Subject: Camera crawler for our sewer survey crews

Hello,

We survey municipal sewers and need a wheeled crawler on a cable, with a camera that can be raised and pointed. We want 200 a year. Two people work from a van, and either of them must be able to lift the crawler, so 25 kg is the limit without cable.

Most of our pipes are 400 to 600 mm in bore, and there the lens has to sit on the pipe's axis. In pipes up to 1,000 mm it may sit lower. Raising the camera fully may take 15 seconds. The operator must be able to follow a pipe joint all the way round without stopping, and see the cable behind when reversing. We need 25 m/min on the level, a 20 degree ramp, and enough pull for 60 N of cable drag.

Our reels stay. They carry 120 m of 8 mm cable with a braid for pulling, and supply 120 V DC through 2.8 ohm. The crawler may draw 535 W at its peak. A stuck crawler is hauled out by the cable with 1,500 N. It also goes down the shaft on a hook, which with a jerk means 400 N.

It works in grit and dirty water and may be submerged to 10 m, IP68. Our own workshop must be able to change one wheel drive without taking out the other.

A machining shop with mills and lathes will build it. It has two fitters, and there is 8,000 euros for tooling on the whole product. Each crawler should cost us no more than 6,000 euros to build.

Regards,
Survey equipment purchasing

# The design

**What the pipe asks for**

The narrowest pipe sets the width. I put the tyres' running edges 140 mm from the centre plane. In a 400 mm bore the wall there stands 57 mm above the invert, at about 45 degrees. I slope each tyre's shoulder 13 mm up over 12 mm out, so that it rests on that wall and not on one edge. Over the hub discs the crawler is 322 mm wide.

For the lens to be on the axis it must stand √(R² − 140²) above the tyres' ground line. That is 143 mm in a 400 mm pipe and 265 mm in a 600 mm pipe.

For the loads I take 20 kg. The ramp needs 20 × 9.81 × sin 20° = 67 N, and cable drag is 60 N. Turning on the spot with a grip of 0.6 takes at most about 60 N at each side's tyres, or 6 N m a side on 200 mm wheels. Should gritted treads reach 0.8, it is about 8 N m.

**Getting torque to the wheel that grips**

A motor in each wheel means four motors and four wet cable entries, and a wheel in the air wastes its share. One motor per side, geared to all its wheels, sends everything to whichever tyre holds. It also needs two motors instead of four, which the cost limit wants.

The motors are bought 42 mm planetary units of 5.5 N m and 102 rpm. Side by side they need 84 mm, but the gear trains leave only 66 mm between them. So one points forward and one backward. A 20:40 bevel pair doubles the torque to 11 N m, about 10 after losses, which is 100 N a side. The wheels turn at 51 rpm.

From the middle axle, 50-tooth idlers carry the drive to both ends through 40-tooth gears of module 1.5. Since the middle axle turns anyway, I put a 100 mm wheel on it. Its tread hangs 50 mm above the floor and the belly 54 mm, so on a ledge a driven tyre touches first.

The middle axle has the hardest life. With a wheel wedged at 20 N m, the spur mesh pushes 709 N and the bevel mesh 783 N, both overhung. The inner bearing sees (709 × 33.6 + 783 × 48.8) / 20 = 3.1 kN. That is more than a 6002's static rating of 2.85 kN, so an NJ202 roller bearing (10.2 kN) goes there and a 6002 outside it at 1.6 kN. Sealed shafts are 420 stainless, hardened and ground so that grit doesn't groove them. The trains' spur gears are hobbed from 42CrMo4.

**Raising the camera level**

A single swinging arm would tip the camera as it rises. A parallelogram keeps it level. Arms of 150 mm at 62 degrees lift the lens from 120 to 252 mm, too low for the 600 mm pipe. With 230 mm arms it reaches 323 mm.

Carrier and head, about 2.5 kg at the tip, and the arms' own weight ask for 6 N m when the arms lie flat. Two 50 N gas springs act there on a 42 mm lever and take 4 N m of it. The lift motor gives 0.8 × 1.5 × 24 = 29 N m before losses and roughly 10 after a one-start worm. The worm's lead angle is 4 degrees, so it should hold by itself while the mesh's friction exceeds tan 4° = 0.07. I leave out a brake, but if the lift creeps when greased and shaken, its motor needs one. A tolerance ring slips at 18 N m when the head is forced. The arms are laser-cut from 8 mm 6061 plate.

**Following a joint**

A head that turns about a vertical axis must combine two motions to trace a joint. I turn it about the pipe's own axis, endlessly, through a slip ring. With the camera tilted to the side, one motion then circles the joint. Tilt covers 135 degrees each way. Both axes use a 0.06 N m micro motor and a 40:1 worm set, for about 0.6 N m. A head whose centre of mass lies 10 mm off the axis needs 0.14 N m plus seal friction. A small fixed camera in the rear of the lift housing watches the cable.

**Keeping 10 m of water out**

Castings would suit the body, but dies for body, deck and carrier would take far more than 8,000 euros, and 200 a year would not repay them. These pieces are milled from 6061 billet and anodised. The tooling money goes into two press moulds for the natural rubber tyres. The fences that keep leads off the gears are printed in PA12, and worm sets are bought as matched pairs.

Milling lets me leave metal only where it is needed. The body's floor is 12 mm under the motor brackets and 5 mm under the gears. The largest of the 3 mm panels is the lift housing's roof, 90 × 64 mm inside. One bar bends it to 0.45 × 0.1 × 64² / 3² = 20 MPa; 6061-T6 yields at about 240. Joints have O-rings. Each wheel axle has two lip seals back to back behind a PTFE grit shield. Body and head are filled with dry gas, and each has a pressure sensor.

**The cable's two jobs**

At 535 W the cable carries 5.1 A and loses 14 V, so 106 V arrive. A half-brick converter, screwed to the floor for cooling, makes 24 V. It can't take power back, so a resistor on the floor absorbs braking energy.

The haul-out pull must bypass the contacts. The braid is potted in the anchor nut, and the force goes on through plug shell, coupling nut, swivel and clevis. The pull lies 16 mm above the clevis's lower screws and the upper pair 14 mm above them, so each upper M5 carries 857 N, or 60 MPa. The swivel's M8 screws see about 145 MPa in bending.

The lift lead is 8 mm cable between two glands, with slack for the full rise. Leads from the lift housing lie in a loop on the board tray, so the deck can be lifted before they are unplugged.

**Building and mending it**

The fitters first build six axle cartridges. Then come gears, idlers, converter, motors, tray and boards, and last the deck with the finished lift drive. Arms, carrier, tether end and wheels follow. The pan wheel is pressed on while the spindle's bare flange can still stand on an anvil.

Two pull dowels locate each motor bracket. With deck and tray off, they are drawn, three screws come out, and that drive slides off its pilot bearing and lifts out alone.

**Check against the brief**

- Lens on the axis, 400 to 600 mm: met; 143 to 265 mm needed, 120 to 323 mm available. Light and detail at 1,000 mm: to be tested.
- Full lift in 15 s: met; 62 degrees at about 6 degrees a second is some 10 s.
- Joint in one motion, view behind: met.
- 25 m/min: met; 32 on the flat, about 30 on the shoulders in a 400 mm pipe.
- Ramp and cable drag: met in torque, 200 N against 67 and 60 N. Missed in grip when both act on a flat ramp: 127 N with 184 N on the tyres asks for 0.69, and I reckon with 0.6. The large tyres' treads need hard grit moulded in, at some cost in wear, and pressed samples must first grip wet concrete at more than 0.69. Grip on slime: to be tested.
- 25 kg: met on paper; 18 kg is my first estimate and the pieces add up to about 20.4 kg.
- 535 W at 120 V: to be tested. The drives are limited to 9 A each, or 432 W at 24 V; the other loads add some 42 W, which leaves 61 W for the converters' losses. If these are higher, the 9 A must come down.
- 1,500 N haul: met in the screws worked above, as A2-70 yields at 450 MPa; the potted braid is to be pull-tested.
- 400 N on the hook: to be tested. The 10 mm hoop sees at most 147 MPa, which it bears, as 304 yields at about 205. But the bail hangs against its stops, with the hook about 63 mm behind its pivots, so each peg takes some 200 × 63 / 15 = 840 N, and the bail screws must be tight. Whether the aluminium stops bear that clamping under 8 mm shoulders must be worked out; if not, they become steel.
- 10 m, IP68: the panel is strong enough; the seals are to be tested under water.
- One drive out alone: met.
- Existing reels: 120 V and 8 mm cable fit; whether the cable has cores for data, video and interlock, and the reel an insulation monitor, is still to be asked.
- 200 a year with two fitters: not shown; the pair has about a day for each crawler, and assembly must be timed.
- 8,000 euros of tooling and 6,000 euros a crawler: not costed, which must happen before release. Billet milling, two drive motors, plate arms and printed guards serve them.

Some weak spots stay open. The middle tyres run at half the large tyres' surface speed, so they scrub on a ledge. A middle wheel jammed at full torque can bruise its hub's keyway, so axle and hub need a second key opposite. On a slope without power the crawler can creep. With only friction in the gears and motors to hold it, it could roll back onto someone in the shaft, so each drive motor has a relay on the drive board that closes when power fails and shorts its windings. A rolling crawler can feed its own 24 V and hold the relays open, so the controller's watchdog drops them too, 0.5 s after the last command. The creep at 20 degrees, also after a power cut on the move, and the braking current through the contacts have to be tested; unless it stands still, the drive motors need holding brakes. The drum has no room for an optical zoom block, so zoom is digital. The lift lead bends to about 30 mm radius with the arms folded and needs a highly flexible cable rated for under four diameters, or a thinner one. The head is no quick-release unit: it comes off together with its carrier.

The model that follows doesn't have the gritted treads or the middle wheels' second keys yet. I won't release it without them, and the order for the tyre moulds waits until the samples grip.

design.py (build123d, millimetres) builds the pieces and their assembly, and ends with product, the parts list, where each made piece names the folder of its shop programs. Its other words: bodies: what moves as one, the first standing still; joins: how the copies of a body hold; joints: a tree, each at 0 in the pose drawn; stops: copies that meet at the end of a range; loops: pins that close a linkage; couples: gears, screws, belts and cables; rolls: how it runs on the floor; cables: drawn only; order: each copy with the way it comes from, and how far; show: about six seconds of the product at work; along: threaded on before the wire is fixed; yearly: how many are made in a year; spec: the ratings, loads, sizes and flows of such a product; drives: what moves each axis; tools: tool points with their payload. Part 1 of 5:

FILE: design.py
"""Tethered sewer inspection crawler: six driven wheels, a powered parallelogram lift and a pan-tilt camera head."""

import math
from dataclasses import dataclass

from build123d import *


# ---------------------------------------------------------------- main sizes
TYRE_R, HALF_BASE = 100, 135
AXLE_Z = TYRE_R
LEAD_IN = 0.5  # chamfer of bores and shaft ends
EDGE_BREAK = 0.3  # on the cut edges of pieces that are too long to tumble
RING_LEAD = 0.8  # at 30 degrees, where an O-ring enters a bore
SLIP = 0.04  # comes off a shaft or spigot that slides in
PRESS = 0.02  # comes off a bore that grips a dowel or a bearing
GRIP = 0.04  # interference of a pin or trunnion that is pressed into aluminium
SEAL_GRIP = 0.1  # ISO 6194: a cased shaft seal is this much larger than its bore
END_PLAY = 0.2  # on each side of an arm
PITCH = {1.6: 0.35, 2: 0.4, 2.5: 0.45, 3: 0.5, 4: 0.7, 5: 0.8, 6: 1, 8: 1.25}  # ISO 261, coarse
CLEAR = {1.6: 1.8, 2: 2.2, 2.5: 2.7, 3: 3.4, 4: 4.5, 5: 5.5, 6: 6.6, 8: 9}  # ISO 273
CAP_HEAD = {1.6: 3, 2: 3.8, 2.5: 4.5, 3: 5.5, 4: 7, 5: 8.5, 8: 13}  # ISO 4762
BUTTON_HEAD = {2.5: (4.7, 1.4), 3: (5.7, 1.65), 4: (7.6, 2.2), 6: (10.5, 3.3)}  # ISO 7380
SUNK_HEAD = 2.24  # ISO 10642, times the thread
HEX_KEY = {1.6: 1.5, 2: 1.5, 2.5: 2, 3: 2.5, 4: 3, 5: 4, 6: 5, 8: 6}
SMALL_KEY = {2: 0.9, 2.5: 1.5, 3: 2, 4: 2.5, 6: 4}
GROOVE = {2: (2.6, 1.5), 1.5: (2, 1.15)}  # width and depth for an O-ring's cord
BEARING = {6002: (15, 32, 9), 6001: (12, 28, 8), 6801: (12, 21, 5), 6802: (15, 24, 5), 6803: (17, 26, 5), "30/8": (8, 22, 11), "NJ202": (15, 35, 11)}
CIRCLIP = {12: (11.5, 1, 1.8, 3.3), 15: (14.3, 1, 2.2, 3.6), 22: (21, 1.2, 2.8, 4.2)}  # DIN 471: groove, thickness, back, lugs
KEYWAY = {4: (2.5, 1.8), 5: (3, 2.3)}  # DIN 6885: depth in the shaft and in the hub

# body and deck
BODY_L, BODY_W, BODY_R, BODY_BOTTOM, BODY_TOP = 368, 116, 6, 54, 134
BODY_BEVEL, KEEL_BEVEL = 3, 6
BAY_L, BAY_W, BAY_R, FLOOR_Z = 344, 86, 10.5, 59
PAD_W, PAD_Z, TRENCH_R = 44, 66, 9.5  # the floor that the brackets stand on
WELLS_X, WELL_Z = ((-160, -88), (88, BAY_L / 2)), 62  # under the motors, for converter and brake resistor
TRENCHES_X = ((-93.5, -41.5), (-31, 31), (41.5, 93.5))  # under the gears
DECK_W, DECK_TOP, DECK_EDGE = 110, 151, 0.5
DECK_NOSE, NOSE_SEAT_Z = (26, 14), 136.6  # the slope at the front, and where its screws sit
DECK_STEP_Z, DECK_ROOF_Z, DECK_ROOF_L, DECK_ROOF_W = 140.5, 146, 320, 60
DECK_SCREW_PITCH, DECK_SCREW_Y, DECK_END_SCREW = 49, 50, (179, 22)
DECK_WINDOWS, WINDOW_R = ((-99, -14, 28, 31.5), (-48.5, -14, 26, 22), (-48, 22, 24, 15)), 3.5  # x, y, length, width: for the lift's spur gear, its worm and its leads
LEAD_X = 58
PLATE_X, PLATE_SIZE = -151.5, (14, 86, 0.8)
PENETRATOR_AT, VALVE_AT = (-22, 82), (24, 82)  # y, z in the rear wall
CONVERTER_AT, CONVERTER_SIZE, CONVERTER_HOLES = (-128, 2), (61, 57.9, 12.7), (50.8, 48.26)  # DOSA half brick; its two rows of pins lie on either side of the motor
CONVERTER_PIN, POWER_PIN_D, PIN_PLACES, PIN_PLAY = (1, 4.5), 2, (17.78, 7.62), 0.4  # DOSA: diameter and height; the output's outer pins; places along a row
SUPPLY_TAB, SUPPLY_INLET, SUPPLY_OUTLET, CONVERTER_WASHER = (-43, 2), (-11, 14), (-37.2, 18.5), (3.2, 7, 1)  # the board's rear tab and its sockets, from the converter's middle
BRAKE_AT, BRAKE_SIZE, BRAKE_HOLES, BRAKE_FOOT, BRAKE_TAGS = (133, -16), (49, 14, 15), (39.7, 21.4), (9, 28, 2.5), (70, 8)  # 50 W aluminium-clad resistor; the tags' span and height
DESICCANT_AT, DESICCANT_SIZE = (133, 17), (50, 25, 8)
EARTH_AT, EARTH_LUG, EARTH_WASHER = (-166, -24), (8, 0.8, 11), (4.3, 8, 0.5)  # the lug: diameter, thickness, reach

# wheel drives; places along an axle are measured from the centre plane
MODULE, AXLE_TEETH, IDLER_TEETH, BACKLASH = 1.5, 40, 50, 0.15
IDLER_X = MODULE * (AXLE_TEETH + IDLER_TEETH) / 2
GEAR_IN, GEAR_OUT, GEAR_SEAT, GEAR_HUB_D, GEAR_HUB_END = 33, 41, 12, 20, 44.6
AXLE_D, AXLE_COLLAR_D, AXLE_IN, AXLE_OUT = 15, 18, 30.7, 142
MIDDLE_IN, MIDDLE_OUT = 19.2, 100
AXLE_KEYS = ((4, 10, 39), (5, 16, 121.5))  # width, length, middle; each gear sits on two keys
MIDDLE_KEYS = ((4, 20, 33), (5, 10, 93.5))
SPIGOT_FLOOR, LIP_D, RING_SEAT_Y = 45, 28, 54
HOUSING_FLANGE_D, HOUSING_FLANGE_T, HOUSING_PCD, HOUSING_BARREL_D, HOUSING_NOSE_D = 60, 5, 50, 38, 34
AXLE_SEAL_D, SEAL_FROM_BEARING, SEAL_PLAY, SHIELD = 26, 10.5, 0.4, (33, 0.8)
PIN_D, PIN_HEAD_D, PIN_HEAD_T = 14, 18, 2
BEVEL_TEETH, PINION_TEETH, BEVEL_FACE = 40, 20, 10
MOTOR_Y, MOTOR_FACE_X, BEVEL_IN, PINION_BACK = 9, 51, 21.5, 42
DRIVE_MOTOR = dict(d=42, gear=48, long=108, boss=(25, 2.5), shaft=8, flat=7, out=20, pcd=32, screw=4, deep=8)
BRACKET_T, BRACKET_Y, BRACKET_TOP, FOOT_END, FOOT_Y, FOOT_T = 8, (-24, 30), 123, 84, -12, 10
FOOT_SCREWS_X, FOOT_LINE_Y, TRAY_SCREWS_Y = (57, 79), -18, (-18, 25)
FOOT_DOWELS_X, FOOT_DOWEL_Y, PULL_DOWEL = (64, 72), -17, (6, 16, 4, 6)  # ISO 8735: diameter, length, thread and its depth; once they are drawn, a drive slides out by itself
TOE, TOE_SCREW = (31.5, 21), (36, 26.5)  # holds the bracket down on the side of the mesh
PILOT_POST, PILOT_HALF, PILOT_FOOT_T, PILOT_SCREWS, PILOT_DOWEL = (9, 19.5), 18, 10, ((13, -12), (2.5, 12)), (13, -4)
PILOT_PIN, PILOT_GRIP, PILOT_BEARING = (8, 20), 0.03, (8, 12, 10)  # HK0810, ahead of the pinion's teeth
TRAY_L, TRAY_W, TRAY_T, TRAY_WAIST, BOARD_SPACER = 304, 60, 3, (68, 32), 3
GAP_PAD = (54, 54, 3.5)  # thicker than the spacers, so that the drive board squeezes it
BOARD_X, BOARD_SIZE, BOARD_HOLES, PCB = 106, (92, 58), (84, 50), 1.6
RELAY_Y, RELAY_SIZE = 20, (29, 10, 12.5)  # on the drive board; without power they short the drive motors' windings
GUARD_Y, GUARD_WALL, GUARD_TOP, HOOD_Z, GUARD_LUG = 31, 1.6, 140, 132.2, 7  # a fence along each gear train, with a hood over its bevel gear
GUARD_HOLE = 3.8  # wide for M3: the printed guard spans both boards
TRAY_CLIP_AT, TRAY_CLIP_D = (-40, -11), 5  # grips the four leads of the lift housing
CLIP_W, CLIP_T, CLIP_BEND, CLIP_HOLE, CLIP_SCREW, CLIP_END = 10, 1.2, 1, 4.4, 8, 13  # nylon P-clip; screw and end are measured from the cable's side
SUPPLY_SOCKET_Y, MOTOR_SOCKET_Y, BRAKE_SOCKET_Y, LINK_SOCKETS_Y, LEAD_SOCKET_Y, LIFT_SOCKETS_Y = 14.7, 12, -2, (2.6, 12), -8, -24
PEG_D, MICRO_FIT_PEG, MINI_FIT_PEG, PEG_SPREAD, MINI_FIT_PITCH = 3, 4.7, 6.7, 2.35, 4.2  # Molex Micro-Fit 3.0 and Mini-Fit Jr, from the board's edge

# wheels
WHEEL_PHASE = -9
TYRE_IN, TYRE_OUT, TYRE_BORE_R, TREAD_W, LUGS, LUG_DEPTH, WALL_R = 130, 160.5, 35, 10, 26, 6, 63
DISC_D, DISC_IN, DISC_OUT, DISC_BOSS_D, DISC_SCREW_R, DISC_HOLE_R, DISC_HOLE_D = 78, 157, 161, 22, 29.5, 17.5, 6.5
HUB_IN, MIDDLE_HUB_IN, HUB_BOSS_D, HUB_FLANGE_D, HUB_ROOM_D, DISC_SEAT = 113, 88, 26, 88, 49, 152
TYRE_NIP = 1  # the disc squeezes the tyre by this much
HUB_DRAINS = (10, 18.5)  # diameter and radius of the holes behind the disc's
MIDDLE_R, MIDDLE_TYRE, MIDDLE_DISC_T, MIDDLE_WEB, MIDDLE_LUGS = 50, (82, MIDDLE_OUT), 3, 5, 20

# lift
LIFT_X, LIFT_Z, ARM_L, LIFT_ANGLE, LIFT_TOP = -46, 186, 230, 51.5, 62
LINK_DX, LINK_DZ = 36, -28.5  # from each upper pivot to the lower arm's
ARM_IN, ARM_T, ARM_W, LOWER_ARM_W = 51, 8, 13, 12
ARM_KNEE, ARM_CREST, ARM_WRIST = (68, 20), (172, 18), (210, 0)  # the upper arm's centre line, along and across
ARM_ROOT, ARM_ROOT_W, LAP_END, LAP_SCREWS = 13, 18, 41, (21, 34)
CRANK_IN, CRANK_OUT, CRANK_W, CRANK_TAIL, CRANK_SLIT, CRANK_SCREW = 43.6, 64, 22, 20, 1.5, 13
PIVOT_D, BUSH_D, BUSH_FLANGE_D, PIVOT_Y = 6, 8, 12, ARM_IN - 1 - END_PLAY
PIVOT_SHOULDER, PIVOT_PILOT = 16, 5.8  # the shoulder stands in a close seat, so that the thread is not bent
SPRING_ANCHOR, SPRING_Y, SPRING_EYE, SPRING_TUBE, SPRING_ROD = (149, 159), 42, (12, 6), (15, 14, 112), (6, 100)
RAIL_Y, RAIL_T, RAIL_SCREWS_X, LUG_R = (27.5, 39), 5, (10, 70, 128), 6.5
BOX_REAR, BOX_FRONT, BOX_W, BOX_TOP, BOX_CORNER, BOX_BROW, BOX_BLEND = -128, -18, 86, 209, 12, 18, 4
BOX_WALL, BOX_SIDE, BOX_ROOF, BOX_STEP = 6, 11, 206, (-32, 200.5)
BOX_SCREWS_X, BOX_DOWELS_X, BOX_SCREW_Y = (-108, -73, -38), (-90, -56), 36
SHAFT_D, SHAFT_END, SHAFT_BEARING_Y, SHAFT_SEAL = 12, 63, 33, (12, 21, 5)
LIFT_MODULE, LIFT_TEETH, LIFT_CENTRES, LIFT_WORM_D, LIFT_WHEEL_D, LIFT_WHEEL_W, WORM_Y = 1.5, 24, 28, 21, 39, 16, -14  # a matched worm set
LIFT_CLUTCH, CLUTCH_FLANGE, CLUTCH_BOSS = (22, 24, 14), (32, 3), 9  # tolerance ring between hub and wheel
LIFT_MOTOR = dict(d=22, gear=30, long=72, boss=(12, 1.5), shaft=6, flat=5.5, out=20, pcd=17, screw=2, deep=5)
LIFT_MOTOR_X, LIFT_MOTOR_RISE = -97, 5  # the motor lies beside the worm, and a spur pair joins them at the rear
SPUR_MODULE, SPUR_TEETH, SPUR_X, SPUR_HUB, WORM_WASHER = 1, (20, 30), (-111, -105), (14, 6), (12, 1.5)
THRUST_X, THRUST_Y, THRUST_TOP, THRUST_KEEL = (-101, -87), (-31.5, -1, 21), 174, (12, 142.5)
PRONG_END, PRONG_TOP, PRONG_GAP, PRONG_Y, PRONG_SCREWS_X, PRONG_DOWEL_X = -61, 166, 11, 9.5, (-80.5, -72.5), -65
RETAINER_T, RETAINER_BORE, RETAINER_SCREW_R, RETAINER_LUG = 2, 18, 14, (17.6, 14)
WORM_SHAFT = dict(start=-110.8, flat=(3.3, -103), d=10, shoulder=-36, journal=8, end=-26.5)
LIFT_THREAD, LIFT_WORM_HUB, WORM_PIN = (-54, -38), (16, -60.5), (3, 16, 0.6)  # the pin: diameter, length, wall
LIFT_STEADY_X, LIFT_STEADY_HALF, LIFT_STEADY_T, LIFT_STEADY_SCREW_Y = (-35, -27), 11, 15, 7.5
END_MAGNET_R, END_SWITCH_ANGLE, END_MAGNET_REACH, END_SWITCH_AT = 13.5, 242, 15, (-67.5, -28.5)  # a magnet trips the switch a good 15 degrees before it lies under it
REAR_LAMP_Y, REAR_LAMP_Z, REAR_CAMERA_Z, REAR_BEZEL, REAR_GLASS, REAR_SCREW_R = 19, 196, 184, (28, 3), (18, 2), 11.5
STAND_X, STAND_T, STAND_LEG, STAND_FOOT, STAND_SCREWS = -117, 2, (22, 31), 22, (-108, -100)
REAR_BOARD, REAR_BOARD_Z, REAR_MODULE, MODULE_SCREW_Y = (52, 28), 188, (24, 16, 18, (10, 6.5)), 9.5

# carrier; its origin lies on the pan axis, in the seam between housing and cover
PIVOT_IN_CARRIER = (-27, 66)
STEM_HALF, STEM_BOTTOM, STEM_CHIN, STEM_T = 35, -26, (22, -12), 23
LOBE_HALF, LOBE_BOTTOM, LOBE_TOP, LOBE_R, LOBE_T, LOBE_BLEND = PIVOT_Y, 52, 101, 26, 32, 4
RIB_SIDE_ANGLES, RIB_TOP_ANGLES, RIB_X, RIB_W = (2, 20, 38), (58, 76), (3, 26), 3
COVER_T, COVER_BOSS, COVER_NOSE, COVER_RECESS, GLAND_Z = 8, 17, 34, 5, 43
ROOM_HALF, ROOM_Z, ROOM_R, LEDGE_X, ATTIC_X, ATTIC_Z, VALVE_X = 25, (-16, 72), 6.5, 12, 20, 56, 16
COVER_BOLTS, COVER_SCREWS = ((-40, 76), (0, 80), (40, 76)), ((-30.5, 5), (30.5, 5), (0, -22), (-30.5, 40), (30.5, 40))
LAMP_Z, LAMP_RECESS, LAMP_GLASS, LAMP_BEZEL, LAMP_SCREWS_Y = 75, (56, 20, 6), (66, 30, 3), (80, 42, 4), 21
NECK_X, NECK_END, NECK_D, NECK_SCREW_R = 16, 54, 40, 16
NECK_BORE, NECK_FRONT_BEARING, PAN_SEAL, PAN_SEAL_X = 22, 40, (22, 30, 5), 48.5
SPINDLE_SHANK_D, SPINDLE_SHOULDER_D = 16, 19  # ISO 6194: from the shoulder a cone of under 30 degrees leads the seal onto its land
SPINDLE_FLANGE_D, SPINDLE_FLANGE_X, SPINDLE_PILOT, SPINDLE_SCREW_R, WIRE_BORE = 44, 55, (20, 3), 15, 7
SLIP_RING = (12.5, 20)
GAS_WAY_D, GAS_WAY_R, GAS_WAY_PAST = 6, 6, 2  # a flute along the slip ring's seat and past its floor leads the dry gas from the carrier into the head
CARRIER_BOARD, CARRIER_BOARD_AT, CARRIER_BOARD_SCREWS = (50, 25, 5.5), (-11.5, 46), (-21.5, 6)

# head; its origin lies on the tilt axis
TILT_X, BASE_X, FORK_X, WEB_X, HEAD_NOSE = 144, -75, -61, -36, 33
HEAD_H, NOSE_R, BASE_R, CHEEK_IN, CHEEK_OUT, CHEEK_COVER_T = 66, 14, 10, 23, 41, 3
BASE_SCREWS, BASE_GROOVES, BASE_ROOM = (35, 25), (-71, -66), (40, 8)
FORK_ROOM, FORK_ROOM_X, HEAD_BOARD, HEAD_BOARD_HOLES, BOARD_POST = (54, 48, 5.5), -43, (46, 40), (38, 32), 2
CHEEK_ROOM, CHEEK_LEDGE, CHEEK_WAY_X, CHEEK_WAY = (-52, 24, 48, 5.5), 32.2, -48.5, (6.5, 12)  # the ways pass the plugs
TILT_SEAL = (12, 16.7, 2.62)  # shaft, bore and cord of an X-ring, AS568-112
CHEEK_SCREWS_X, CHEEK_SCREW_Z, CHEEK_END_SCREWS, VENT_X = (-56, -20, 16), 29.5, (-57.5, 29.5), -49
DRUM_R, DRUM_HALF, DRUM_FACE, DRUM_RIBS, DRUM_RIB_PITCH, DRUM_RIB_W = 32, 22.5, 22, 6, 4.6, 2.5
ZOOM_ROOM, ZOOM_MODULE, RING_RECESS, RING_SCREW_Z = (29, 21, 5.2, -24), (24, 20, 38, (12, 4.5)), (33.4, 5), 13.5
TRUNNION_IN, TRUNNION_NOSE_D, TRUNNION_BORE, TRUNNION_STUB = 16, 8, 6.4, 2.3  # the nose carries an O-ring; the bore passes a JST SH plug
GUIDE_BORE, GUIDE_D, GUIDE_BEND, GUIDE_THREAD, GUIDE_RELIEF, GUIDE_TIES = 5, 20, 4, 5.5, (6.6, 1.5), (1.6, 8.2, 18)  # lines the wire trunnion's mouth; tie holes: diameter, radius, half angle
CHEEK_CLIP_AT, CHEEK_CLIP_D, COIL_R, COIL_TURNS = (-33, 14), 3, (12, 20), 2  # the leads' flat coil in the left cheek
LENS_BEZEL, LENS_RECESS, LENS_GLASS, LENS_SCREW = (44, 5, 6), (32, 2), (15, 2), 17.5
RING_LED_R, RING_LED_ANGLES, LIGHT_PIPE, LENS_HOOD = 12, (58, 122), (5, 3.3, 7), (15, 5)  # each LED has a port of its own: stem, its length, head; a foam ring closes the lens off

# worm set of pan and tilt, measured from the ledge on the wheel's axis
HEAD_MODULE, HEAD_TEETH, HEAD_WORM_D, HEAD_WHEEL_D, HEAD_WORM_Z, HEAD_WHEEL, SEAT_END = 0.6, 40, 8, 25.6, 3, (1, 5), 8.3
CLUTCH_D, HOME_COLLAR_D, HOME_MAGNET, DIMPLE = 13.5, 22.4, (2, 3), (2.1, 0.8)
MICRO_X, MICRO_SIZE, MICRO_SCREW, MICRO_SHAFT = -16, (12, 10, 32), 4.5, (3, 2.5, 10)
HEAD_WORM = dict(start=-13.6, nose=(5.6, -11.8), hub=(8, -7.7), thread=(-4, 4), neck=6.2, shoulder=4.4, journal=(3, 10), end=8.5)
MOUNT_T, MOUNT_H, MOUNT_HALF, MOUNT_FOOT, MOUNT_SCREWS = 2.3, 7, 6.4, (-34, -9.7, -3, 5.5), ((-21, -6.3), (-30, -6.3))
STEADY_X, STEADY_Y, STEADY_H, STEADY_SCREWS = (4.5, 14.6), (-22.4, -13), 6, ((8.2, -20.4), (12.4, -19.3))
SWITCH_SIZE, SWITCH_POST, SWITCH_EAR, SWITCH_AT, TROUGH = (20, 6, 3), 5.2, 1, (-15.7, 14.7), 2.5

# tether end; places along the plug are measured from the swivel's pivot
SWIVEL_X, SWIVEL_Z = -214, 129
CLEVIS_HALF, CLEVIS_GAP, CLEVIS_BOTTOM, CLEVIS_R, CLEVIS_SCREWS = 27.5, 17.8, 106, 18, ((-10, 113), (10, 113), (-10, 127), (10, 127))
SWIVEL_D, SWIVEL_FLAT, SWIVEL_END, TONGUE_HALF, TONGUE_R = 42, 19, 54, 17.5, 17
SWIVEL_PIN_D, SWIVEL_LEAD, SWIVEL_ROOM = 10, 11, (14, 8)
COUPLING_D, COLLAR, SEAL_BORE, INSERT, PLUG_GAP = 32, (40, 45), (22, 30), (16, 10), 0.2
PLUG_RING, NUT_RING, PLUG_KEY, PLUG_KEY_R, PLUG_KEY_SEAT = 35, 74, (2, 14), 13.2, 3  # the key enters before the nut catches
INSERT_KEY, CONTACT_RINGS = (3, 2.5), ((5, 10), (1.8, 3))  # a lug at each insert's face lies in line with that key; the outer ring's first place is blank
SHELL_D, SHELL_BORE, SHELL_END, SHELL_THREAD, NUT_D, NUT_END = 26, 14, 88, (20, 100), 36, 84
SHELL_RELIEF, ANCHOR_SEAT_D = (17.6, 3), 20.6  # an O-ring in the thread's relief seals the anchor nut
NUT_FLUTES, ANCHOR_GROOVE = (16, 3, 18.6, 10), (114, 1.5, 24)  # count, diameter, radius, length; start, width, root
ANCHOR_AF, ANCHOR_END, GUARD_L, TETHER_D, BAIL_SPACER = 25, 128, 74, 8, 12
TETHER_SLEEVE, SWIVEL_RIB, RIB_SCREW_Y = (10, 60), (9, 24.5, 23.5), 20.5  # the rib: width, reach, start
BAIL_X, BAIL_Z, BAIL_IN, BAIL_T, BAIL_EYE_R, BAIL_BAR, BAIL_END, HOOP_D = 59, 144, DECK_W / 2 + BAIL_SPACER + 1, 8, 8, (142, 156), -274, 10
BAIL_PIN_D, HOOP_LEG, HOOP_KNEE_R, HOOP_KNEE = 8, 5, 20, 45
BAIL_TOP, BAIL_PEG, BAIL_PEG_R = 80, (5, 14), 16  # the bail stops short of upright, over the centre of mass
STOP_BASE, STOP_TOOTH, STOP_DOWEL_X = (30, 14, 6), (6, 19.5), 10.5

# ---------------------------------------------------------------- worked out
UP, DOWN, FORE, AFT, LEFT, RIGHT = (0, 0, 1), (0, 0, -1), (1, 0, 0), (-1, 0, 0), (0, 1, 0), (0, -1, 0)
ON_BASE, ON_TOP = (Align.CENTER, Align.CENTER, Align.MIN), (Align.CENTER, Align.CENTER, Align.MAX)


def polar(r, angle):
    return r * math.cos(math.radians(angle)), r * math.sin(math.radians(angle))


def circle_of(r, count, first=45):
    return [polar(r, first + 360 * k / count) for k in range(count)]


def corners(u, v):
    return [(-u, -v), (u, -v), (u, v), (-u, v)]


@dataclass(frozen=True)
class Cartridge:
    """An axle's housing: the inner bearing, where the two bearings start, the spigot's diameter and the width of each seal."""

    inner: object
    bearings: tuple
    spigot: float
    seal: float

    @property
    def seal_z(self):
        return self.bearings[1] + SEAL_FROM_BEARING

    @property
    def nose(self):
        return self.seal_z + 2 * self.seal + SEAL_PLAY


# A middle axle carries its side's whole drive overhung: at 20 N m with one wheel wedged, 3.1 kN on the roller bearing (C0 10.2 kN) and 1.6 kN on the outer 6002 (2.85 kN)
OUTER, MIDDLE = Cartridge(6002, (45.1, 87.1), 40, 7), Cartridge("NJ202", (45.1, 66.1), 42, 5)
BODY_SIDE, BODY_END, BAY_SIDE = BODY_W / 2, BODY_L / 2, BAY_W / 2
BOARD_Z = BRACKET_TOP + TRAY_T + BOARD_SPACER
ARM_OUT, ARM_DX, ARM_DZ = ARM_IN + ARM_T, *polar(ARM_L, LIFT_ANGLE)
ROOT_ANGLE = math.degrees(math.atan2(ARM_KNEE[1], ARM_KNEE[0]))
CRANK_ANGLE = LIFT_ANGLE + ROOT_ANGLE
LOWER_X, LOWER_Z = LIFT_X + LINK_DX, LIFT_Z + LINK_DZ
CARRIER_X, PAN_Z = LIFT_X + ARM_DX - PIVOT_IN_CARRIER[0], LIFT_Z + ARM_DZ - PIVOT_IN_CARRIER[1]
LOWER_IN_CARRIER = (PIVOT_IN_CARRIER[0] + LINK_DX, PIVOT_IN_CARRIER[1] + LINK_DZ)
SPRING_PIN = Vector(LIFT_X, LIFT_Z) + Vector(*polar(math.hypot(*ARM_KNEE), CRANK_ANGLE))
SPRING_WAY = SPRING_PIN - Vector(*SPRING_ANCHOR)
WORM_Z = LIFT_Z - LIFT_CENTRES
LIFT_MOTOR_Y, LIFT_MOTOR_Z = WORM_Y + math.sqrt((SPUR_MODULE * sum(SPUR_TEETH) / 2) ** 2 - LIFT_MOTOR_RISE**2), WORM_Z + LIFT_MOTOR_RISE
THRUST_SEAT, COLLAR_Z = THRUST_X[0] + BEARING["30/8"][2], (HEAD_WHEEL[1] + SEAT_END) / 2
CLUTCH_ENDS = (-LIFT_WHEEL_W / 2 - CLUTCH_BOSS, LIFT_WHEEL_W / 2 + CLUTCH_FLANGE[1])
AXLE_TRACK, SHAFT_TRACK = AXLE_D - SLIP, SHAFT_D - SLIP  # under the seals: the bearings pass without scoring them
HEAD_WORM_Y = -(HEAD_MODULE * HEAD_TEETH + HEAD_WORM_D) / 2
SUPPLY_BOARD_Z, WIRE_TRUNNION_END = WELL_Z + CONVERTER_SIZE[2], CHEEK_LEDGE + TRUNNION_STUB
BOX_X, BOX_L = (BOX_REAR + BOX_FRONT) / 2, BOX_FRONT - BOX_REAR
SPINDLE_FACE = TILT_X + BASE_X
HOOP_Y, HOOP_Z = BAIL_IN + BAIL_T / 2, SWIVEL_Z + ANCHOR_AF / 2 + HOOP_D / 2
HOOP_R = (HOOP_Y - HOOP_KNEE_R * (1 - math.cos(math.radians(HOOP_KNEE)))) / math.cos(math.radians(HOOP_KNEE))
BAIL_PEG_AT = polar(BAIL_PEG_R, 90 + BAIL_TOP + math.degrees(math.asin((STOP_TOOTH[0] + BAIL_PEG[0]) / 2 / BAIL_PEG_R)))

# O-rings on faces: length, width and corner radius of the centre line, and the cord
DECK_RING = (BAY_L + 4.8, BAY_W + 4.8, BAY_R + 2.4, 2)
BOX_RING = (BOX_L - 6, BOX_W - 5.4, BOX_CORNER - 2.5, 2)
COVER_RING = (2 * ROOM_HALF + 3.8, ROOM_Z[1] - ROOM_Z[0] + 3.8, ROOM_R + 1.9, 1.5)
LAMP_RING = (LAMP_RECESS[0] + 4.5, LAMP_RECESS[1] + 4.5, LAMP_RECESS[1] / 2 + 2.25, 1.5)
BASE_RING = (FORK_ROOM[0] + 3.8, FORK_ROOM[1] + 3.8, FORK_ROOM[2] + 1.9, 1.5)
CHEEK_RING = (CHEEK_ROOM[1] - CHEEK_ROOM[0] + 3.8, CHEEK_ROOM[2] + 3.8, CHEEK_ROOM[3] + 1.9, 1.5)
LENS_RING, REAR_RING, FLANGE_RING = ((bore + 1.5, bore + 1.5, (bore + 1.5) / 2, 1.5) for bore in (36, 14, 38))
ROOM_MIDDLE, CHEEK_MIDDLE = sum(ROOM_Z) / 2, (CHEEK_ROOM[0] + CHEEK_ROOM[1]) / 2


# ---------------------------------------------------------------- holes
@dataclass(frozen=True)
class Hole:
    """A drilled, tapped, reamed, bored or flat plunged hole from at along way; head and sink give a counterbore, head alone a countersink; ring: an O-ring enters it."""

    kind: str
    at: tuple
    way: tuple
    d: float
    depth: float
    through: bool = False
    pitch: float = 0
    head: float = 0
    sink: float = 0
    ring: bool = False

    @property
    def lead(self):
        """Chamfer of the mouth."""
        return RING_LEAD if self.ring else {"bore": LEAD_IN, "ream": 0.3 * (self.d > 2)}.get(self.kind, 0)

    @property
    def pilot(self):
        """Diameter and depth of the drill."""
        if self.kind == "tap":
            return round(self.d - self.pitch + 0.01, 1), self.depth + 1.6 * self.pitch
        return (round(self.d - 0.2, 1) if self.d < 13 else round(self.d) - 0.5, self.depth + 1) if self.kind == "ream" else (self.d, self.depth)


def tapped(d, depth, way, points, through=False, pitch=None):
    return [Hole("tap", p, way, d, depth, through, pitch or PITCH[d]) for p in points]


def drilled(d, depth, way, points, through=True):
    return [Hole("drill", p, way, d, depth, through) for p in points]


def cleared(size, depth, way, points, sink=0, countersunk=False):
    head = round(SUNK_HEAD * size, 2) if countersunk else math.ceil(2 * CAP_HEAD[size] + 0.8) / 2 if sink else 0
    return [Hole("drill", p, way, CLEAR[size], depth, True, head=head, sink=sink) for p in points]


def reamed(d, depth, way, points, through=False, ring=False):
    return [Hole("ream", p, way, d, depth, through, ring=ring) for p in points]


def bored(d, depth, way, points, ring=False):
    return [Hole("bore", p, way, d, depth, ring=ring) for p in points]


def pivot_seat(at, way):
    """The seat and the thread of a pivot screw."""
    return [Hole("tap", at, way, 5, PIVOT_PILOT + 9.5, pitch=PITCH[5], head=PIVOT_D, sink=PIVOT_PILOT)]


def both_sides(holes):
    """The holes, and their mirror images in the centre plane."""
    flip = lambda v: (v[0], -v[1], v[2])
    return [*holes, *(Hole(h.kind, flip(h.at), flip(h.way), h.d, h.depth, h.through, h.pitch, h.head, h.sink, h.ring) for h in holes)]


DECK_POINTS = sorted([(DECK_SCREW_PITCH * (k - 3.5), s * DECK_SCREW_Y) for s in (-1, 1) for k in range(8)] + corners(*DECK_END_SCREW))
AXLE_POINTS = [(x, -BODY_SIDE, AXLE_Z) for x in (-HALF_BASE, 0, HALF_BASE)]
FOOT_SCREWS, FOOT_DOWELS = [(x, FOOT_LINE_Y) for x in FOOT_SCREWS_X] + [TOE_SCREW], [(x, FOOT_DOWEL_Y) for x in FOOT_DOWELS_X]
turned_round = lambda points, z: [(s * x, s * y, z) for s in (1, -1) for x, y in points]
CONVERTER_POINTS, BRAKE_POINTS = corners(CONVERTER_HOLES[0] / 2, CONVERTER_HOLES[1] / 2), corners(BRAKE_HOLES[0] / 2, BRAKE_HOLES[1] / 2)[1::2]
PIN_ROW = (*PIN_PLACES, 0, *(-x for x in PIN_PLACES[::-1]))
CONVERTER_PINS = [  # DOSA, pins up, so clockwise from above: +in, on/off, case, -in on the left; -out, -sense, trim, +sense, +out on the right
    *((x, CONVERTER_HOLES[1] / 2, CONVERTER_PIN[0]) for x in PIN_ROW[::-1] if x),
    *((x, -CONVERTER_HOLES[1] / 2, POWER_PIN_D if abs(x) == PIN_PLACES[0] else CONVERTER_PIN[0]) for x in PIN_ROW)]
WELL_HOLES = tapped(3, 5.5, DOWN, [(u + x, v + y, WELL_Z) for (u, v), points in ((CONVERTER_AT, CONVERTER_POINTS), (BRAKE_AT, BRAKE_POINTS)) for x, y in points])
EARTH_HOLES = tapped(4, 7.2, DOWN, [(*EARTH_AT, PAD_Z)])
BODY_HOLES = [
    *tapped(4, 8.6, DOWN, [(x, y, BODY_TOP) for x, y in DECK_POINTS]),
    *tapped(4, 7.2, DOWN, turned_round([*FOOT_SCREWS, *PILOT_SCREWS], PAD_Z)),
    *reamed(PULL_DOWEL[0] + PRESS, 6, DOWN, turned_round(FOOT_DOWELS, PAD_Z)), *reamed(4 + PRESS, 6, DOWN, turned_round([PILOT_DOWEL], PAD_Z)),
    *WELL_HOLES, *EARTH_HOLES,
    *both_sides([
        *(h for spot, axle in zip(AXLE_POINTS, (OUTER, MIDDLE, OUTER)) for h in bored(axle.spigot, BODY_SIDE - SPIGOT_FLOOR, LEFT, [spot], ring=True)),
        *reamed(PIN_D, BODY_SIDE - BAY_SIDE, LEFT, [(x, -BODY_SIDE, AXLE_Z) for x in (-IDLER_X, IDLER_X)], True, ring=True),
        *tapped(4, 8.2, LEFT, [(x + u, y, z + v) for x, y, z in AXLE_POINTS for u, v in circle_of(HOUSING_PCD / 2, 4)])]),
    *tapped(5, 7.8, FORE, [(-BODY_END, y, z) for y, z in CLEVIS_SCREWS]),
    *tapped(10, BODY_END - BAY_L / 2, FORE, [(-BODY_END, *PENETRATOR_AT)], True, 1),
    *tapped(8, BODY_END - BAY_L / 2, FORE, [(-BODY_END, *VALVE_AT)], True, 1)]

ROOF_T = DECK_TOP - DECK_ROOF_Z
BOX_POINTS = [(x, s * BOX_SCREW_Y) for s in (-1, 1) for x in BOX_SCREWS_X]
BOX_DOWELS = [(x, s * BOX_SCREW_Y, DECK_TOP) for s, x in zip((-1, 1), BOX_DOWELS_X)]
RAIL_LINE = sum(RAIL_Y) / 2
DECK_SCREW_HOLES = cleared(4, DECK_TOP - BODY_TOP, DOWN, [(x, y, DECK_TOP) for x, y in DECK_POINTS[:-4]], 4.4)
NOSE_SCREW_HOLES = cleared(4, DECK_TOP - BODY_TOP, DOWN, [(x, y, DECK_TOP) for x, y in DECK_POINTS[-4:]], DECK_TOP - NOSE_SEAT_Z)
BOX_SCREW_HOLES = cleared(4, DECK_TOP - DECK_STEP_Z, UP, [(x, y, DECK_STEP_Z) for x, y in BOX_POINTS], 4.4)
PRONG_POINTS = lambda xs, z: [(x, WORM_Y + s * PRONG_Y, z) for x in xs for s in (-1, 1)]
LIFT_STEADY_POINTS = lambda z: [(sum(LIFT_STEADY_X) / 2, WORM_Y + s * LIFT_STEADY_SCREW_Y, z) for s in (-1, 1)]
DECK_HOLES = [
    *DECK_SCREW_HOLES, *NOSE_SCREW_HOLES, *BOX_SCREW_HOLES, *reamed(3 - PRESS, 4, DOWN, BOX_DOWELS),
    *tapped(4, ROOF_T, DOWN, PRONG_POINTS(PRONG_SCREWS_X, DECK_TOP), True), *reamed(3 - PRESS, ROOF_T, DOWN, PRONG_POINTS([PRONG_DOWEL_X], DECK_TOP), True),
    *tapped(3, ROOF_T, DOWN, [(x, sum(STAND_LEG) / 2, DECK_TOP) for x in STAND_SCREWS] + LIFT_STEADY_POINTS(DECK_TOP), True),
    *tapped(16, ROOF_T, DOWN, [(LEAD_X, 0, DECK_TOP)], True, 1.5),
    *both_sides(tapped(4, 6.1, DOWN, [(x, RAIL_LINE, DECK_TOP) for x in RAIL_SCREWS_X])),
    *both_sides([*tapped(6, 9.5, LEFT, [(BAIL_X, -DECK_W / 2, BAIL_Z)]), *reamed(4 - PRESS, 7, LEFT, [(BAIL_X - STOP_DOWEL_X, -DECK_W / 2, BAIL_Z)])])]

HOUSING_HOLES = cleared(4, HOUSING_FLANGE_T, DOWN, [(x, y, BODY_SIDE + HOUSING_FLANGE_T) for x, y in circle_of(HOUSING_PCD / 2, 4)])
AXLE_HOLES, MIDDLE_AXLE_HOLES = tapped(8, 12, DOWN, [(0, 0, AXLE_OUT)]), tapped(6, 11, DOWN, [(0, 0, MIDDLE_OUT)])
AXLE_GEAR_HOLES = drilled(13, GEAR_OUT - GEAR_IN, DOWN, [(x, y, GEAR_OUT) for x, y in circle_of(18, 6, 30)])
IDLER_HOLES = drilled(14, GEAR_OUT + 1 - GEAR_IN, DOWN, [(x, y, GEAR_OUT + 1) for x, y in circle_of(24, 8, 0)])
HUB_HOLES = [
    *tapped(4, 9.2, DOWN, [(x, y, DISC_IN) for x, y in circle_of(DISC_SCREW_R, 4)]),
    *drilled(HUB_DRAINS[0], AXLE_OUT - TYRE_IN + 6, DOWN, [(x, y, AXLE_OUT - 2) for x, y in circle_of(HUB_DRAINS[1], 6, 15)])]
DISC_SCREW_HOLES = cleared(4, DISC_OUT - DISC_IN, DOWN, [(x, y, DISC_OUT) for x, y in circle_of(DISC_SCREW_R, 4)], countersunk=True)
DISC_HOLES = [*DISC_SCREW_HOLES, *drilled(DISC_HOLE_D, DISC_OUT - DISC_IN + 2, DOWN, [(x, y, DISC_OUT) for x, y in circle_of(DISC_HOLE_R, 6, 15)])]
MIDDLE_HUB_HOLES = tapped(3, MIDDLE_WEB, DOWN, [(x, y, MIDDLE_OUT) for x, y in circle_of(DISC_SCREW_R, 4)], True)
MIDDLE_DISC_HOLES = cleared(3, MIDDLE_DISC_T, DOWN, [(x, y, MIDDLE_DISC_T) for x, y in circle_of(DISC_SCREW_R, 4)], countersunk=True)

BRACKET_X = MOTOR_FACE_X - BRACKET_T
MOTOR_SCREW_HOLES = cleared(4, BRACKET_T, FORE, [(BRACKET_X, MOTOR_Y + y, AXLE_Z + z) for y, z in circle_of(DRIVE_MOTOR["pcd"] / 2, 4)])
FOOT_HOLES = cleared(4, FOOT_T, DOWN, [(x, y, PAD_Z + FOOT_T) for x, y in FOOT_SCREWS])
BRACKET_HOLES = [
    *MOTOR_SCREW_HOLES, *FOOT_HOLES, *reamed(PULL_DOWEL[0] - PRESS / 2, FOOT_T, DOWN, [(x, y, PAD_Z + FOOT_T) for x, y in FOOT_DOWELS], True),
    *bored(DRIVE_MOTOR["boss"][0] + 0.05, BRACKET_T + 0.5, AFT, [(MOTOR_FACE_X, MOTOR_Y, AXLE_Z)]),
    *tapped(3, 6, DOWN, [(BRACKET_X + BRACKET_T / 2, y, BRACKET_TOP) for y in TRAY_SCREWS_Y])]
BOARD_POINTS = corners(BOARD_HOLES[0] / 2, BOARD_HOLES[1] / 2)
TRAY_SCREW_HOLES = cleared(3, TRAY_T, DOWN, turned_round([(BRACKET_X + BRACKET_T / 2, y) for y in TRAY_SCREWS_Y], TRAY_T))
TRAY_POST_HOLES = tapped(3, TRAY_T, DOWN, [(s * BOARD_X + x, y, TRAY_T) for s in (1, -1) for x, y in BOARD_POINTS], True)
TRAY_CLIP_HOLES = tapped(4, TRAY_T, DOWN, [(TRAY_CLIP_AT[0], TRAY_CLIP_AT[1] + TRAY_CLIP_D / 2 + CLIP_SCREW, TRAY_T)], True)
TRAY_HOLES = TRAY_SCREW_HOLES + TRAY_POST_HOLES + TRAY_CLIP_HOLES
PILOT_SCREW_HOLES = cleared(4, PILOT_FOOT_T, DOWN, turned_round(PILOT_SCREWS, PAD_Z + PILOT_FOOT_T))
PILOT_HOLES = [
    *PILOT_SCREW_HOLES, *reamed(4 - PRESS, PILOT_FOOT_T, UP, turned_round([PILOT_DOWEL], PAD_Z), True),
    *(h for s in (1, -1) for h in reamed(PILOT_BEARING[1] - PRESS, PILOT_POST[1] - PILOT_POST[0], (-s, 0, 0), [(s * PILOT_POST[1], s * MOTOR_Y, AXLE_Z)], True))]

BOX_HOLES = [
    *tapped(4, 11, UP, [(x, y, DECK_TOP) for x, y in BOX_POINTS]), *reamed(3 + PRESS, 4.5, UP, BOX_DOWELS),
    *both_sides(bored(BEARING[6801][1] - PRESS / 2, BOX_W / 2 - SHAFT_BEARING_Y, LEFT, [(LIFT_X, -BOX_W / 2, LIFT_Z)])),
    *both_sides(drilled(18, BOX_SIDE, LEFT, [(LIFT_X, -BOX_W / 2, LIFT_Z)])),  # passes the shaft with its key
    *drilled(11.5, BOX_WALL, FORE, [(BOX_REAR, 0, REAR_CAMERA_Z)]),
    *(Hole("drill", (BOX_REAR, s * REAR_LAMP_Y, REAR_LAMP_Z), FORE, 7, BOX_WALL, True, head=10, sink=3) for s in (-1, 1)),
    *tapped(2, 3.7, FORE, [(BOX_REAR, y, REAR_CAMERA_Z + z) for y, z in circle_of(REAR_SCREW_R, 4)])]
REAR_BEZEL_HOLES = cleared(2, REAR_BEZEL[1], DOWN, [(x, y, REAR_BEZEL[1]) for x, y in circle_of(REAR_SCREW_R, 4)])
PRONG_HOLES = cleared(4, PRONG_TOP - DECK_TOP, DOWN, PRONG_POINTS(PRONG_SCREWS_X, PRONG_TOP))
LIFT_MOTOR_HOLES = cleared(2, LIFT_MOTOR_X - THRUST_X[0], FORE, [(THRUST_X[0], LIFT_MOTOR_Y + y, LIFT_MOTOR_Z + z) for y, z in circle_of(LIFT_MOTOR["pcd"] / 2, 4)])
RETAINER_POINTS = circle_of(RETAINER_SCREW_R, 3, 60)
RETAINER_HOLES = cleared(2.5, RETAINER_T, DOWN, [(-y, z, RETAINER_T) for y, z in RETAINER_POINTS])
THRUST_HOLES = [
    *PRONG_HOLES, *LIFT_MOTOR_HOLES, *reamed(3 + PRESS, 5.5, UP, PRONG_POINTS([PRONG_DOWEL_X], DECK_TOP)), *tapped(2, 4.7, DOWN, [(*END_SWITCH_AT, PRONG_TOP)]),
    *reamed(LIFT_MOTOR["boss"][0] + 0.02, LIFT_MOTOR_X - THRUST_X[0], FORE, [(THRUST_X[0], LIFT_MOTOR_Y, LIFT_MOTOR_Z)], True),
    *bored(BEARING["30/8"][1] - PRESS / 2, THRUST_SEAT - THRUST_X[0], FORE, [(THRUST_X[0], WORM_Y, WORM_Z)]),
    Hole("drill", (THRUST_X[0], WORM_Y, WORM_Z), FORE, WORM_SHAFT["d"] + 0.6, THRUST_X[1] - THRUST_X[0], True, head=RETAINER_BORE, sink=THRUST_SEAT - THRUST_X[0] + LEAD_IN),
    *tapped(2.5, 7, FORE, [(THRUST_X[0], WORM_Y + y, WORM_Z + z) for y, z in RETAINER_POINTS])]
LIFT_STEADY_SCREW_HOLES = cleared(3, LIFT_STEADY_T, DOWN, LIFT_STEADY_POINTS(DECK_TOP + LIFT_STEADY_T))
LIFT_STEADY_HOLES = [*LIFT_STEADY_SCREW_HOLES, *reamed(WORM_SHAFT["journal"], LIFT_STEADY_X[1] - LIFT_STEADY_X[0], FORE, [(LIFT_STEADY_X[0], WORM_Y, WORM_Z)], True)]
END_MAGNETS = [polar(END_MAGNET_R, END_SWITCH_ANGLE - ROOT_ANGLE - lift) for lift in (-END_MAGNET_REACH, LIFT_TOP + END_MAGNET_REACH)]
CLUTCH_HUB_HOLES = tapped(4, (LIFT_CLUTCH[0] - SHAFT_D) / 2 + 0.5, FORE, [(-LIFT_CLUTCH[0] / 2, 0, CLUTCH_ENDS[0] + 3.8)], True)
END_MAGNET_SEATS = [Hole("plunge", (x, y, CLUTCH_ENDS[1]), DOWN, 3, 2) for x, y in END_MAGNETS]  # flat floors keep the face whole that the wheel slips on
STAND_FOOT_HOLES = cleared(3, STAND_T, DOWN, [(x, sum(STAND_LEG) / 2, DECK_TOP + STAND_T) for x in STAND_SCREWS])
STAND_HOLES = [*STAND_FOOT_HOLES, *drilled(11, STAND_T, FORE, [(STAND_X, 0, REAR_CAMERA_Z)]), *cleared(2, STAND_T, FORE, [(STAND_X, s * MODULE_SCREW_Y, REAR_CAMERA_Z) for s in (-1, 1)])]

RAIL_SCREW_HOLES = lambda s: cleared(4, RAIL_T, DOWN, [(x, s * RAIL_LINE, DECK_TOP + RAIL_T) for x in RAIL_SCREWS_X], countersunk=True)
RAIL_HOLES = lambda s: [
    *RAIL_SCREW_HOLES(s), *pivot_seat((LOWER_X, s * PIVOT_Y, LOWER_Z), (0, -s, 0)),
    *tapped(5, RAIL_Y[1] - RAIL_Y[0], (0, -s, 0), [(SPRING_ANCHOR[0], s * RAIL_Y[1], SPRING_ANCHOR[1])], True)]
CRANK_LAP_HOLES = cleared(4, CRANK_OUT - ARM_OUT, DOWN, [(x, 0, CRANK_OUT) for x in LAP_SCREWS], countersunk=True)
CLAMP_Z = (CRANK_IN + CRANK_OUT) / 2
CLAMP_HOLE = lambda s: cleared(5, CRANK_W / 2, (0, -s, 0), [(-CRANK_SCREW, s * CRANK_W / 2, CLAMP_Z)], 2)

CRANK_HOLES = lambda s: [
    *CRANK_LAP_HOLES, *reamed(SHAFT_D + 0.02, CRANK_OUT - CRANK_IN, UP, [(0, 0, CRANK_IN)], True),
    *CLAMP_HOLE(s), *tapped(5, CRANK_W / 2, (0, -s, 0), [(-CRANK_SCREW, 0, CLAMP_Z)], True)]
UPPER_ARM_HOLES = [
    *tapped(4, ARM_T, DOWN, [(*polar(x, ROOT_ANGLE), ARM_T) for x in LAP_SCREWS], True),
    *tapped(5, ARM_T, DOWN, [(*ARM_KNEE, ARM_T)], True), *reamed(BUSH_D, ARM_T, DOWN, [(ARM_L, 0, ARM_T)], True)]
LOWER_ARM_HOLES = reamed(BUSH_D, ARM_T, DOWN, [(x, 0, ARM_T) for x in (0, ARM_L)], True)

PAN_SET = Plane((LEDGE_X, 0, 0), DOWN, AFT)  # the worm set in the carrier
TILT_SET = Plane((0, -CHEEK_LEDGE, 0), FORE, RIGHT)  # and in the fork


def set_holes(plane):
    """Tapped holes for the motor mount, the steady and the home switch of a worm set."""
    at = lambda p: tuple(round(v, 3) for v in plane.from_local_coords(p))
    way = tuple(round(-v) for v in plane.z_dir)
    return [*tapped(2.5, 5.3, way, [at(p) for p in MOUNT_SCREWS]), *tapped(2, 4.7, way, [at(p) for p in (*STEADY_SCREWS, SWITCH_AT)])]


NECK_POINTS = [polar(NECK_SCREW_R, a) for a in (90, 225, 315)]
LAMP_POINTS = [*corners(LAMP_SCREWS_Y - 3, LAMP_BEZEL[1] / 2 - 3), (3 - LAMP_BEZEL[0] / 2, 0), (LAMP_BEZEL[0] / 2 - 3, 0)]
NECK_SCREW_HOLES = cleared(3, NECK_X - LEDGE_X, FORE, [(LEDGE_X, y, z) for y, z in NECK_POINTS], countersunk=True)
LAMP_FLOOR = LOBE_T - LAMP_RECESS[2]
LAMP_WAY = (0, LAMP_Z - 7)
CARRIER_HOLES = [
    *NECK_SCREW_HOLES, *set_holes(PAN_SET), *tapped(5, 9.2, FORE, [(0, y, z) for y, z in COVER_BOLTS]), *tapped(3, 6.5, FORE, [(0, y, z) for y, z in COVER_SCREWS]),
    *drilled(23, NECK_X - LEDGE_X, FORE, [(LEDGE_X, 0, 0)]),  # passes the spindle's circlip
    *tapped(2, 4.7, FORE, [(LEDGE_X, CARRIER_BOARD_AT[0], CARRIER_BOARD_AT[1] + z) for z in CARRIER_BOARD_SCREWS]),
    *bored(NECK_D, STEM_T - NECK_X, AFT, [(STEM_T, 0, 0)], ring=True), *drilled(5, LAMP_FLOOR - ATTIC_X, AFT, [(LAMP_FLOOR, *LAMP_WAY)]),
    *tapped(2, 5, AFT, [(LAMP_FLOOR, s * LAMP_SCREWS_Y, LAMP_Z) for s in (-1, 1)]), *tapped(2.5, 4.8, AFT, [(LOBE_T, y, LAMP_Z + z) for y, z in LAMP_POINTS]),
    *tapped(8, 8, DOWN, [(VALVE_X, 0, LOBE_TOP)], pitch=1), *drilled(3, LOBE_TOP - ROOM_Z[1], DOWN, [(VALVE_X, 0, LOBE_TOP)]),
    *both_sides(pivot_seat((LOWER_IN_CARRIER[0], -LOBE_HALF, LOWER_IN_CARRIER[1]), LEFT))]
COVER_BOLT_HOLES = cleared(5, COVER_NOSE, FORE, [(-COVER_NOSE, y, z) for y, z in COVER_BOLTS], COVER_NOSE - COVER_BOSS)
COVER_SCREW_HOLES = [h for y, z in COVER_SCREWS for t in [COVER_BOSS if z > 30 else COVER_T] for h in cleared(3, t, FORE, [(-t, y, z)], t - 4.5)]
COVER_HOLES = [
    *COVER_BOLT_HOLES, *COVER_SCREW_HOLES, *tapped(16, COVER_BOSS - COVER_RECESS, FORE, [(-COVER_BOSS, 0, GLAND_Z)], True, 1.5),
    *both_sides(pivot_seat((PIVOT_IN_CARRIER[0], -LOBE_HALF, PIVOT_IN_CARRIER[1]), LEFT))]
LAMP_BEZEL_HOLES = cleared(2.5, LAMP_BEZEL[2], DOWN, [(x, y, LAMP_BEZEL[2]) for x, y in LAMP_POINTS])
NECK_HOLES = tapped(3, 7, UP, [(x, y, NECK_X) for x, y in NECK_POINTS])
DIMPLE_AT = lambda z: drilled(*DIMPLE, FORE, [(-SHAFT_D / 2, 0, z)], False)  # the home collar's screw enters it
DRIVE_TRUNNION_HOLES = [*tapped(6, 9, DOWN, [(0, 0, CHEEK_LEDGE + SEAT_END)]), *DIMPLE_AT(CHEEK_LEDGE + COLLAR_Z)]  # both trunnions are tapped for a puller
PULLER_THREAD = (8, 1, 6.5)  # in the wire trunnion: diameter, pitch, depth
SPINDLE_HOLES = [
    *DIMPLE_AT(LEDGE_X - COLLAR_Z),
    *tapped(3, 7, DOWN, [(x, y, SPINDLE_FACE) for x, y in circle_of(SPINDLE_SCREW_R, 4)]),
    *(h for way in (FORE, AFT, LEFT, RIGHT) for h in drilled(5, 3, way, [(-way[0] * SPINDLE_FLANGE_D / 2, -way[1] * SPINDLE_FLANGE_D / 2, (SPINDLE_FLANGE_X + SPINDLE_FACE) / 2)], False))]
GAS_WAY = [Hole("plunge", (GAS_WAY_R, 0, SPINDLE_FACE + SPINDLE_PILOT[1]), DOWN, GAS_WAY_D, SLIP_RING[1] + GAS_WAY_PAST)]

BASE_FLOOR = FORK_X - BASE_ROOM[1]
FLANGE_SCREW_HOLES = cleared(3, BASE_FLOOR - BASE_X, AFT, [(BASE_FLOOR, y, z) for y, z in circle_of(SPINDLE_SCREW_R, 4)])
BASE_SCREW_HOLES = cleared(3, FORK_X - BASE_X, FORE, [(BASE_X, y, z) for y, z in corners(*BASE_SCREWS)], 3.5)
BASE_HOLES = [*FLANGE_SCREW_HOLES, *BASE_SCREW_HOLES, *bored(SPINDLE_PILOT[0], BASE_FLOOR - BASE_X + 1, FORE, [(BASE_X, 0, 0)])]
CHEEK_POINTS = [*((x, s * CHEEK_SCREW_Z) for s in (-1, 1) for x in CHEEK_SCREWS_X), *((x, 0) for x in CHEEK_END_SCREWS)]
HEAD_BOARD_X, HEAD_BOARD_POINTS = FORK_ROOM_X - BOARD_POST, corners(HEAD_BOARD_HOLES[0] / 2, HEAD_BOARD_HOLES[1] / 2)
TILT_BEARING_Y = CHEEK_LEDGE - BEARING[6801][2]
CHEEK_CLIP_HOLES = tapped(4, 4.6, RIGHT, [(CHEEK_CLIP_AT[0], CHEEK_LEDGE, CHEEK_CLIP_AT[1] - CHEEK_CLIP_D / 2 - CLIP_SCREW)])
FORK_HOLES = [
    *CHEEK_CLIP_HOLES, *set_holes(TILT_SET), *tapped(3, 6.5, FORE, [(FORK_X, y, z) for y, z in corners(*BASE_SCREWS)]), *tapped(2, 4.2, FORE, [(HEAD_BOARD_X, y, z) for y, z in HEAD_BOARD_POINTS]),
    *tapped(4, (HEAD_H - FORK_ROOM[1]) / 2, DOWN, [(VENT_X, 0, HEAD_H / 2)], True), *tapped(2.5, 4.7, AFT, [(WEB_X, 0, 0)]),
    *both_sides([
        *bored(BEARING[6801][1] - PRESS / 2, BEARING[6801][2], LEFT, [(0, -CHEEK_LEDGE, 0)]), *bored(TILT_SEAL[1], TILT_BEARING_Y - CHEEK_IN - 1, LEFT, [(0, -TILT_BEARING_Y, 0)]),
        *drilled(13, CHEEK_LEDGE - CHEEK_IN, LEFT, [(0, -CHEEK_LEDGE, 0)]),
        *tapped(2.5, 5.8, LEFT, [(x, -CHEEK_OUT, z) for x, z in CHEEK_POINTS])])]
CHEEK_COVER_HOLES = cleared(2.5, CHEEK_COVER_T, DOWN, [(x, y, CHEEK_COVER_T) for x, y in CHEEK_POINTS])
RING_X = DRUM_FACE - RING_RECESS[1]
DRUM_HOLES = [
    *tapped(2.5, 5.8, AFT, [(DRUM_FACE, y, z) for y, z in corners(LENS_SCREW, LENS_SCREW)]), *tapped(2, 5, AFT, [(RING_X, 0, s * RING_SCREW_Z) for s in (-1, 1)]),
    *both_sides([*bored(SHAFT_D - GRIP, DRUM_HALF - TRUNNION_IN, LEFT, [(0, -DRUM_HALF, 0)]), *drilled(TRUNNION_BORE, DRUM_HALF - ZOOM_ROOM[0] / 2, LEFT, [(0, -DRUM_HALF, 0)])])]
LENS_SCREW_HOLES = cleared(2.5, LENS_BEZEL[1], DOWN, [(x, y, LENS_BEZEL[1]) for x, y in corners(LENS_SCREW, LENS_SCREW)], countersunk=True)
RING_LEDS, LENS_PLATE_T = [polar(RING_LED_R, first + angle) for first in (0, 180) for angle in RING_LED_ANGLES], LENS_BEZEL[1] - LENS_RECESS[1]
LENS_PORTS = [
    Hole("drill", (*at, LENS_PLATE_T), DOWN, d, LENS_PLATE_T, True, head=head, sink=LENS_GLASS[1])
    for at, d, head in (((0, 0), ZOOM_MODULE[3][0], LENS_GLASS[0]), *((at, LIGHT_PIPE[0], LIGHT_PIPE[2]) for at in RING_LEDS))]
LENS_BEZEL_HOLES = LENS_SCREW_HOLES + LENS_PORTS
GUIDE_HOLES = drilled(GUIDE_TIES[0], GUIDE_BEND, DOWN, [(*polar(GUIDE_TIES[1], 90 + s * GUIDE_TIES[2]), WIRE_TRUNNION_END + GUIDE_BEND) for s in (-1, 1)])
MICRO_SCREW_HOLES = cleared(1.6, MOUNT_T, AFT, [(MICRO_X + MOUNT_T, HEAD_WORM_Y + s * MICRO_SCREW, HEAD_WORM_Z) for s in (-1, 1)])
MOUNT_SCREW_HOLES = cleared(2.5, MOUNT_FOOT[3], DOWN, [(x, y, MOUNT_FOOT[3]) for x, y in MOUNT_SCREWS])
MOUNT_HOLES = [*MICRO_SCREW_HOLES, *MOUNT_SCREW_HOLES, *drilled(4.2, MOUNT_T, AFT, [(MICRO_X + MOUNT_T, HEAD_WORM_Y, HEAD_WORM_Z)])]
STEADY_SCREW_HOLES = cleared(2, STEADY_H, DOWN, [(x, y, STEADY_H) for x, y in STEADY_SCREWS])
STEADY_BORE = reamed(HEAD_WORM["journal"][0] + 0.03, STEADY_X[1] - STEADY_X[0], FORE, [(STEADY_X[0], HEAD_WORM_Y, HEAD_WORM_Z)], True)
HOME_COLLAR_HOLES = [
    *drilled(HOME_MAGNET[0], HOME_MAGNET[1] + 0.1, RIGHT, [(0, HOME_COLLAR_D / 2, COLLAR_Z)], False),  # its pole passes 0.6 from the switch
    *tapped(2, (HOME_COLLAR_D - SHAFT_D) / 2 + 0.4, FORE, [(-HOME_COLLAR_D / 2, 0, COLLAR_Z)], True)]
WORM_PIN_X = (LIFT_WORM_HUB[1] + LIFT_THREAD[0]) / 2
WORM_PIN_HOLE = lambda d: drilled(WORM_PIN[0], d, AFT, [(d / 2, 0, WORM_PIN_X)])
WORM_SHAFT_HOLES = [*tapped(4, 9.5, UP, [(0, 0, WORM_SHAFT["start"])]), *WORM_PIN_HOLE(WORM_SHAFT["d"])]
HEAD_WORM_SET_HOLE = tapped(2, (HEAD_WORM["hub"][0] - MICRO_SHAFT[0]) / 2 + 0.4, RIGHT, [(0, HEAD_WORM["hub"][0] / 2, (HEAD_WORM["nose"][1] + HEAD_WORM["hub"][1]) / 2)], True)

CLEVIS_FACE = SWIVEL_X + TONGUE_R
CLEVIS_SCREW_HOLES = cleared(5, -BODY_END - CLEVIS_FACE, FORE, [(CLEVIS_FACE, y, z) for y, z in CLEVIS_SCREWS], 5.5)
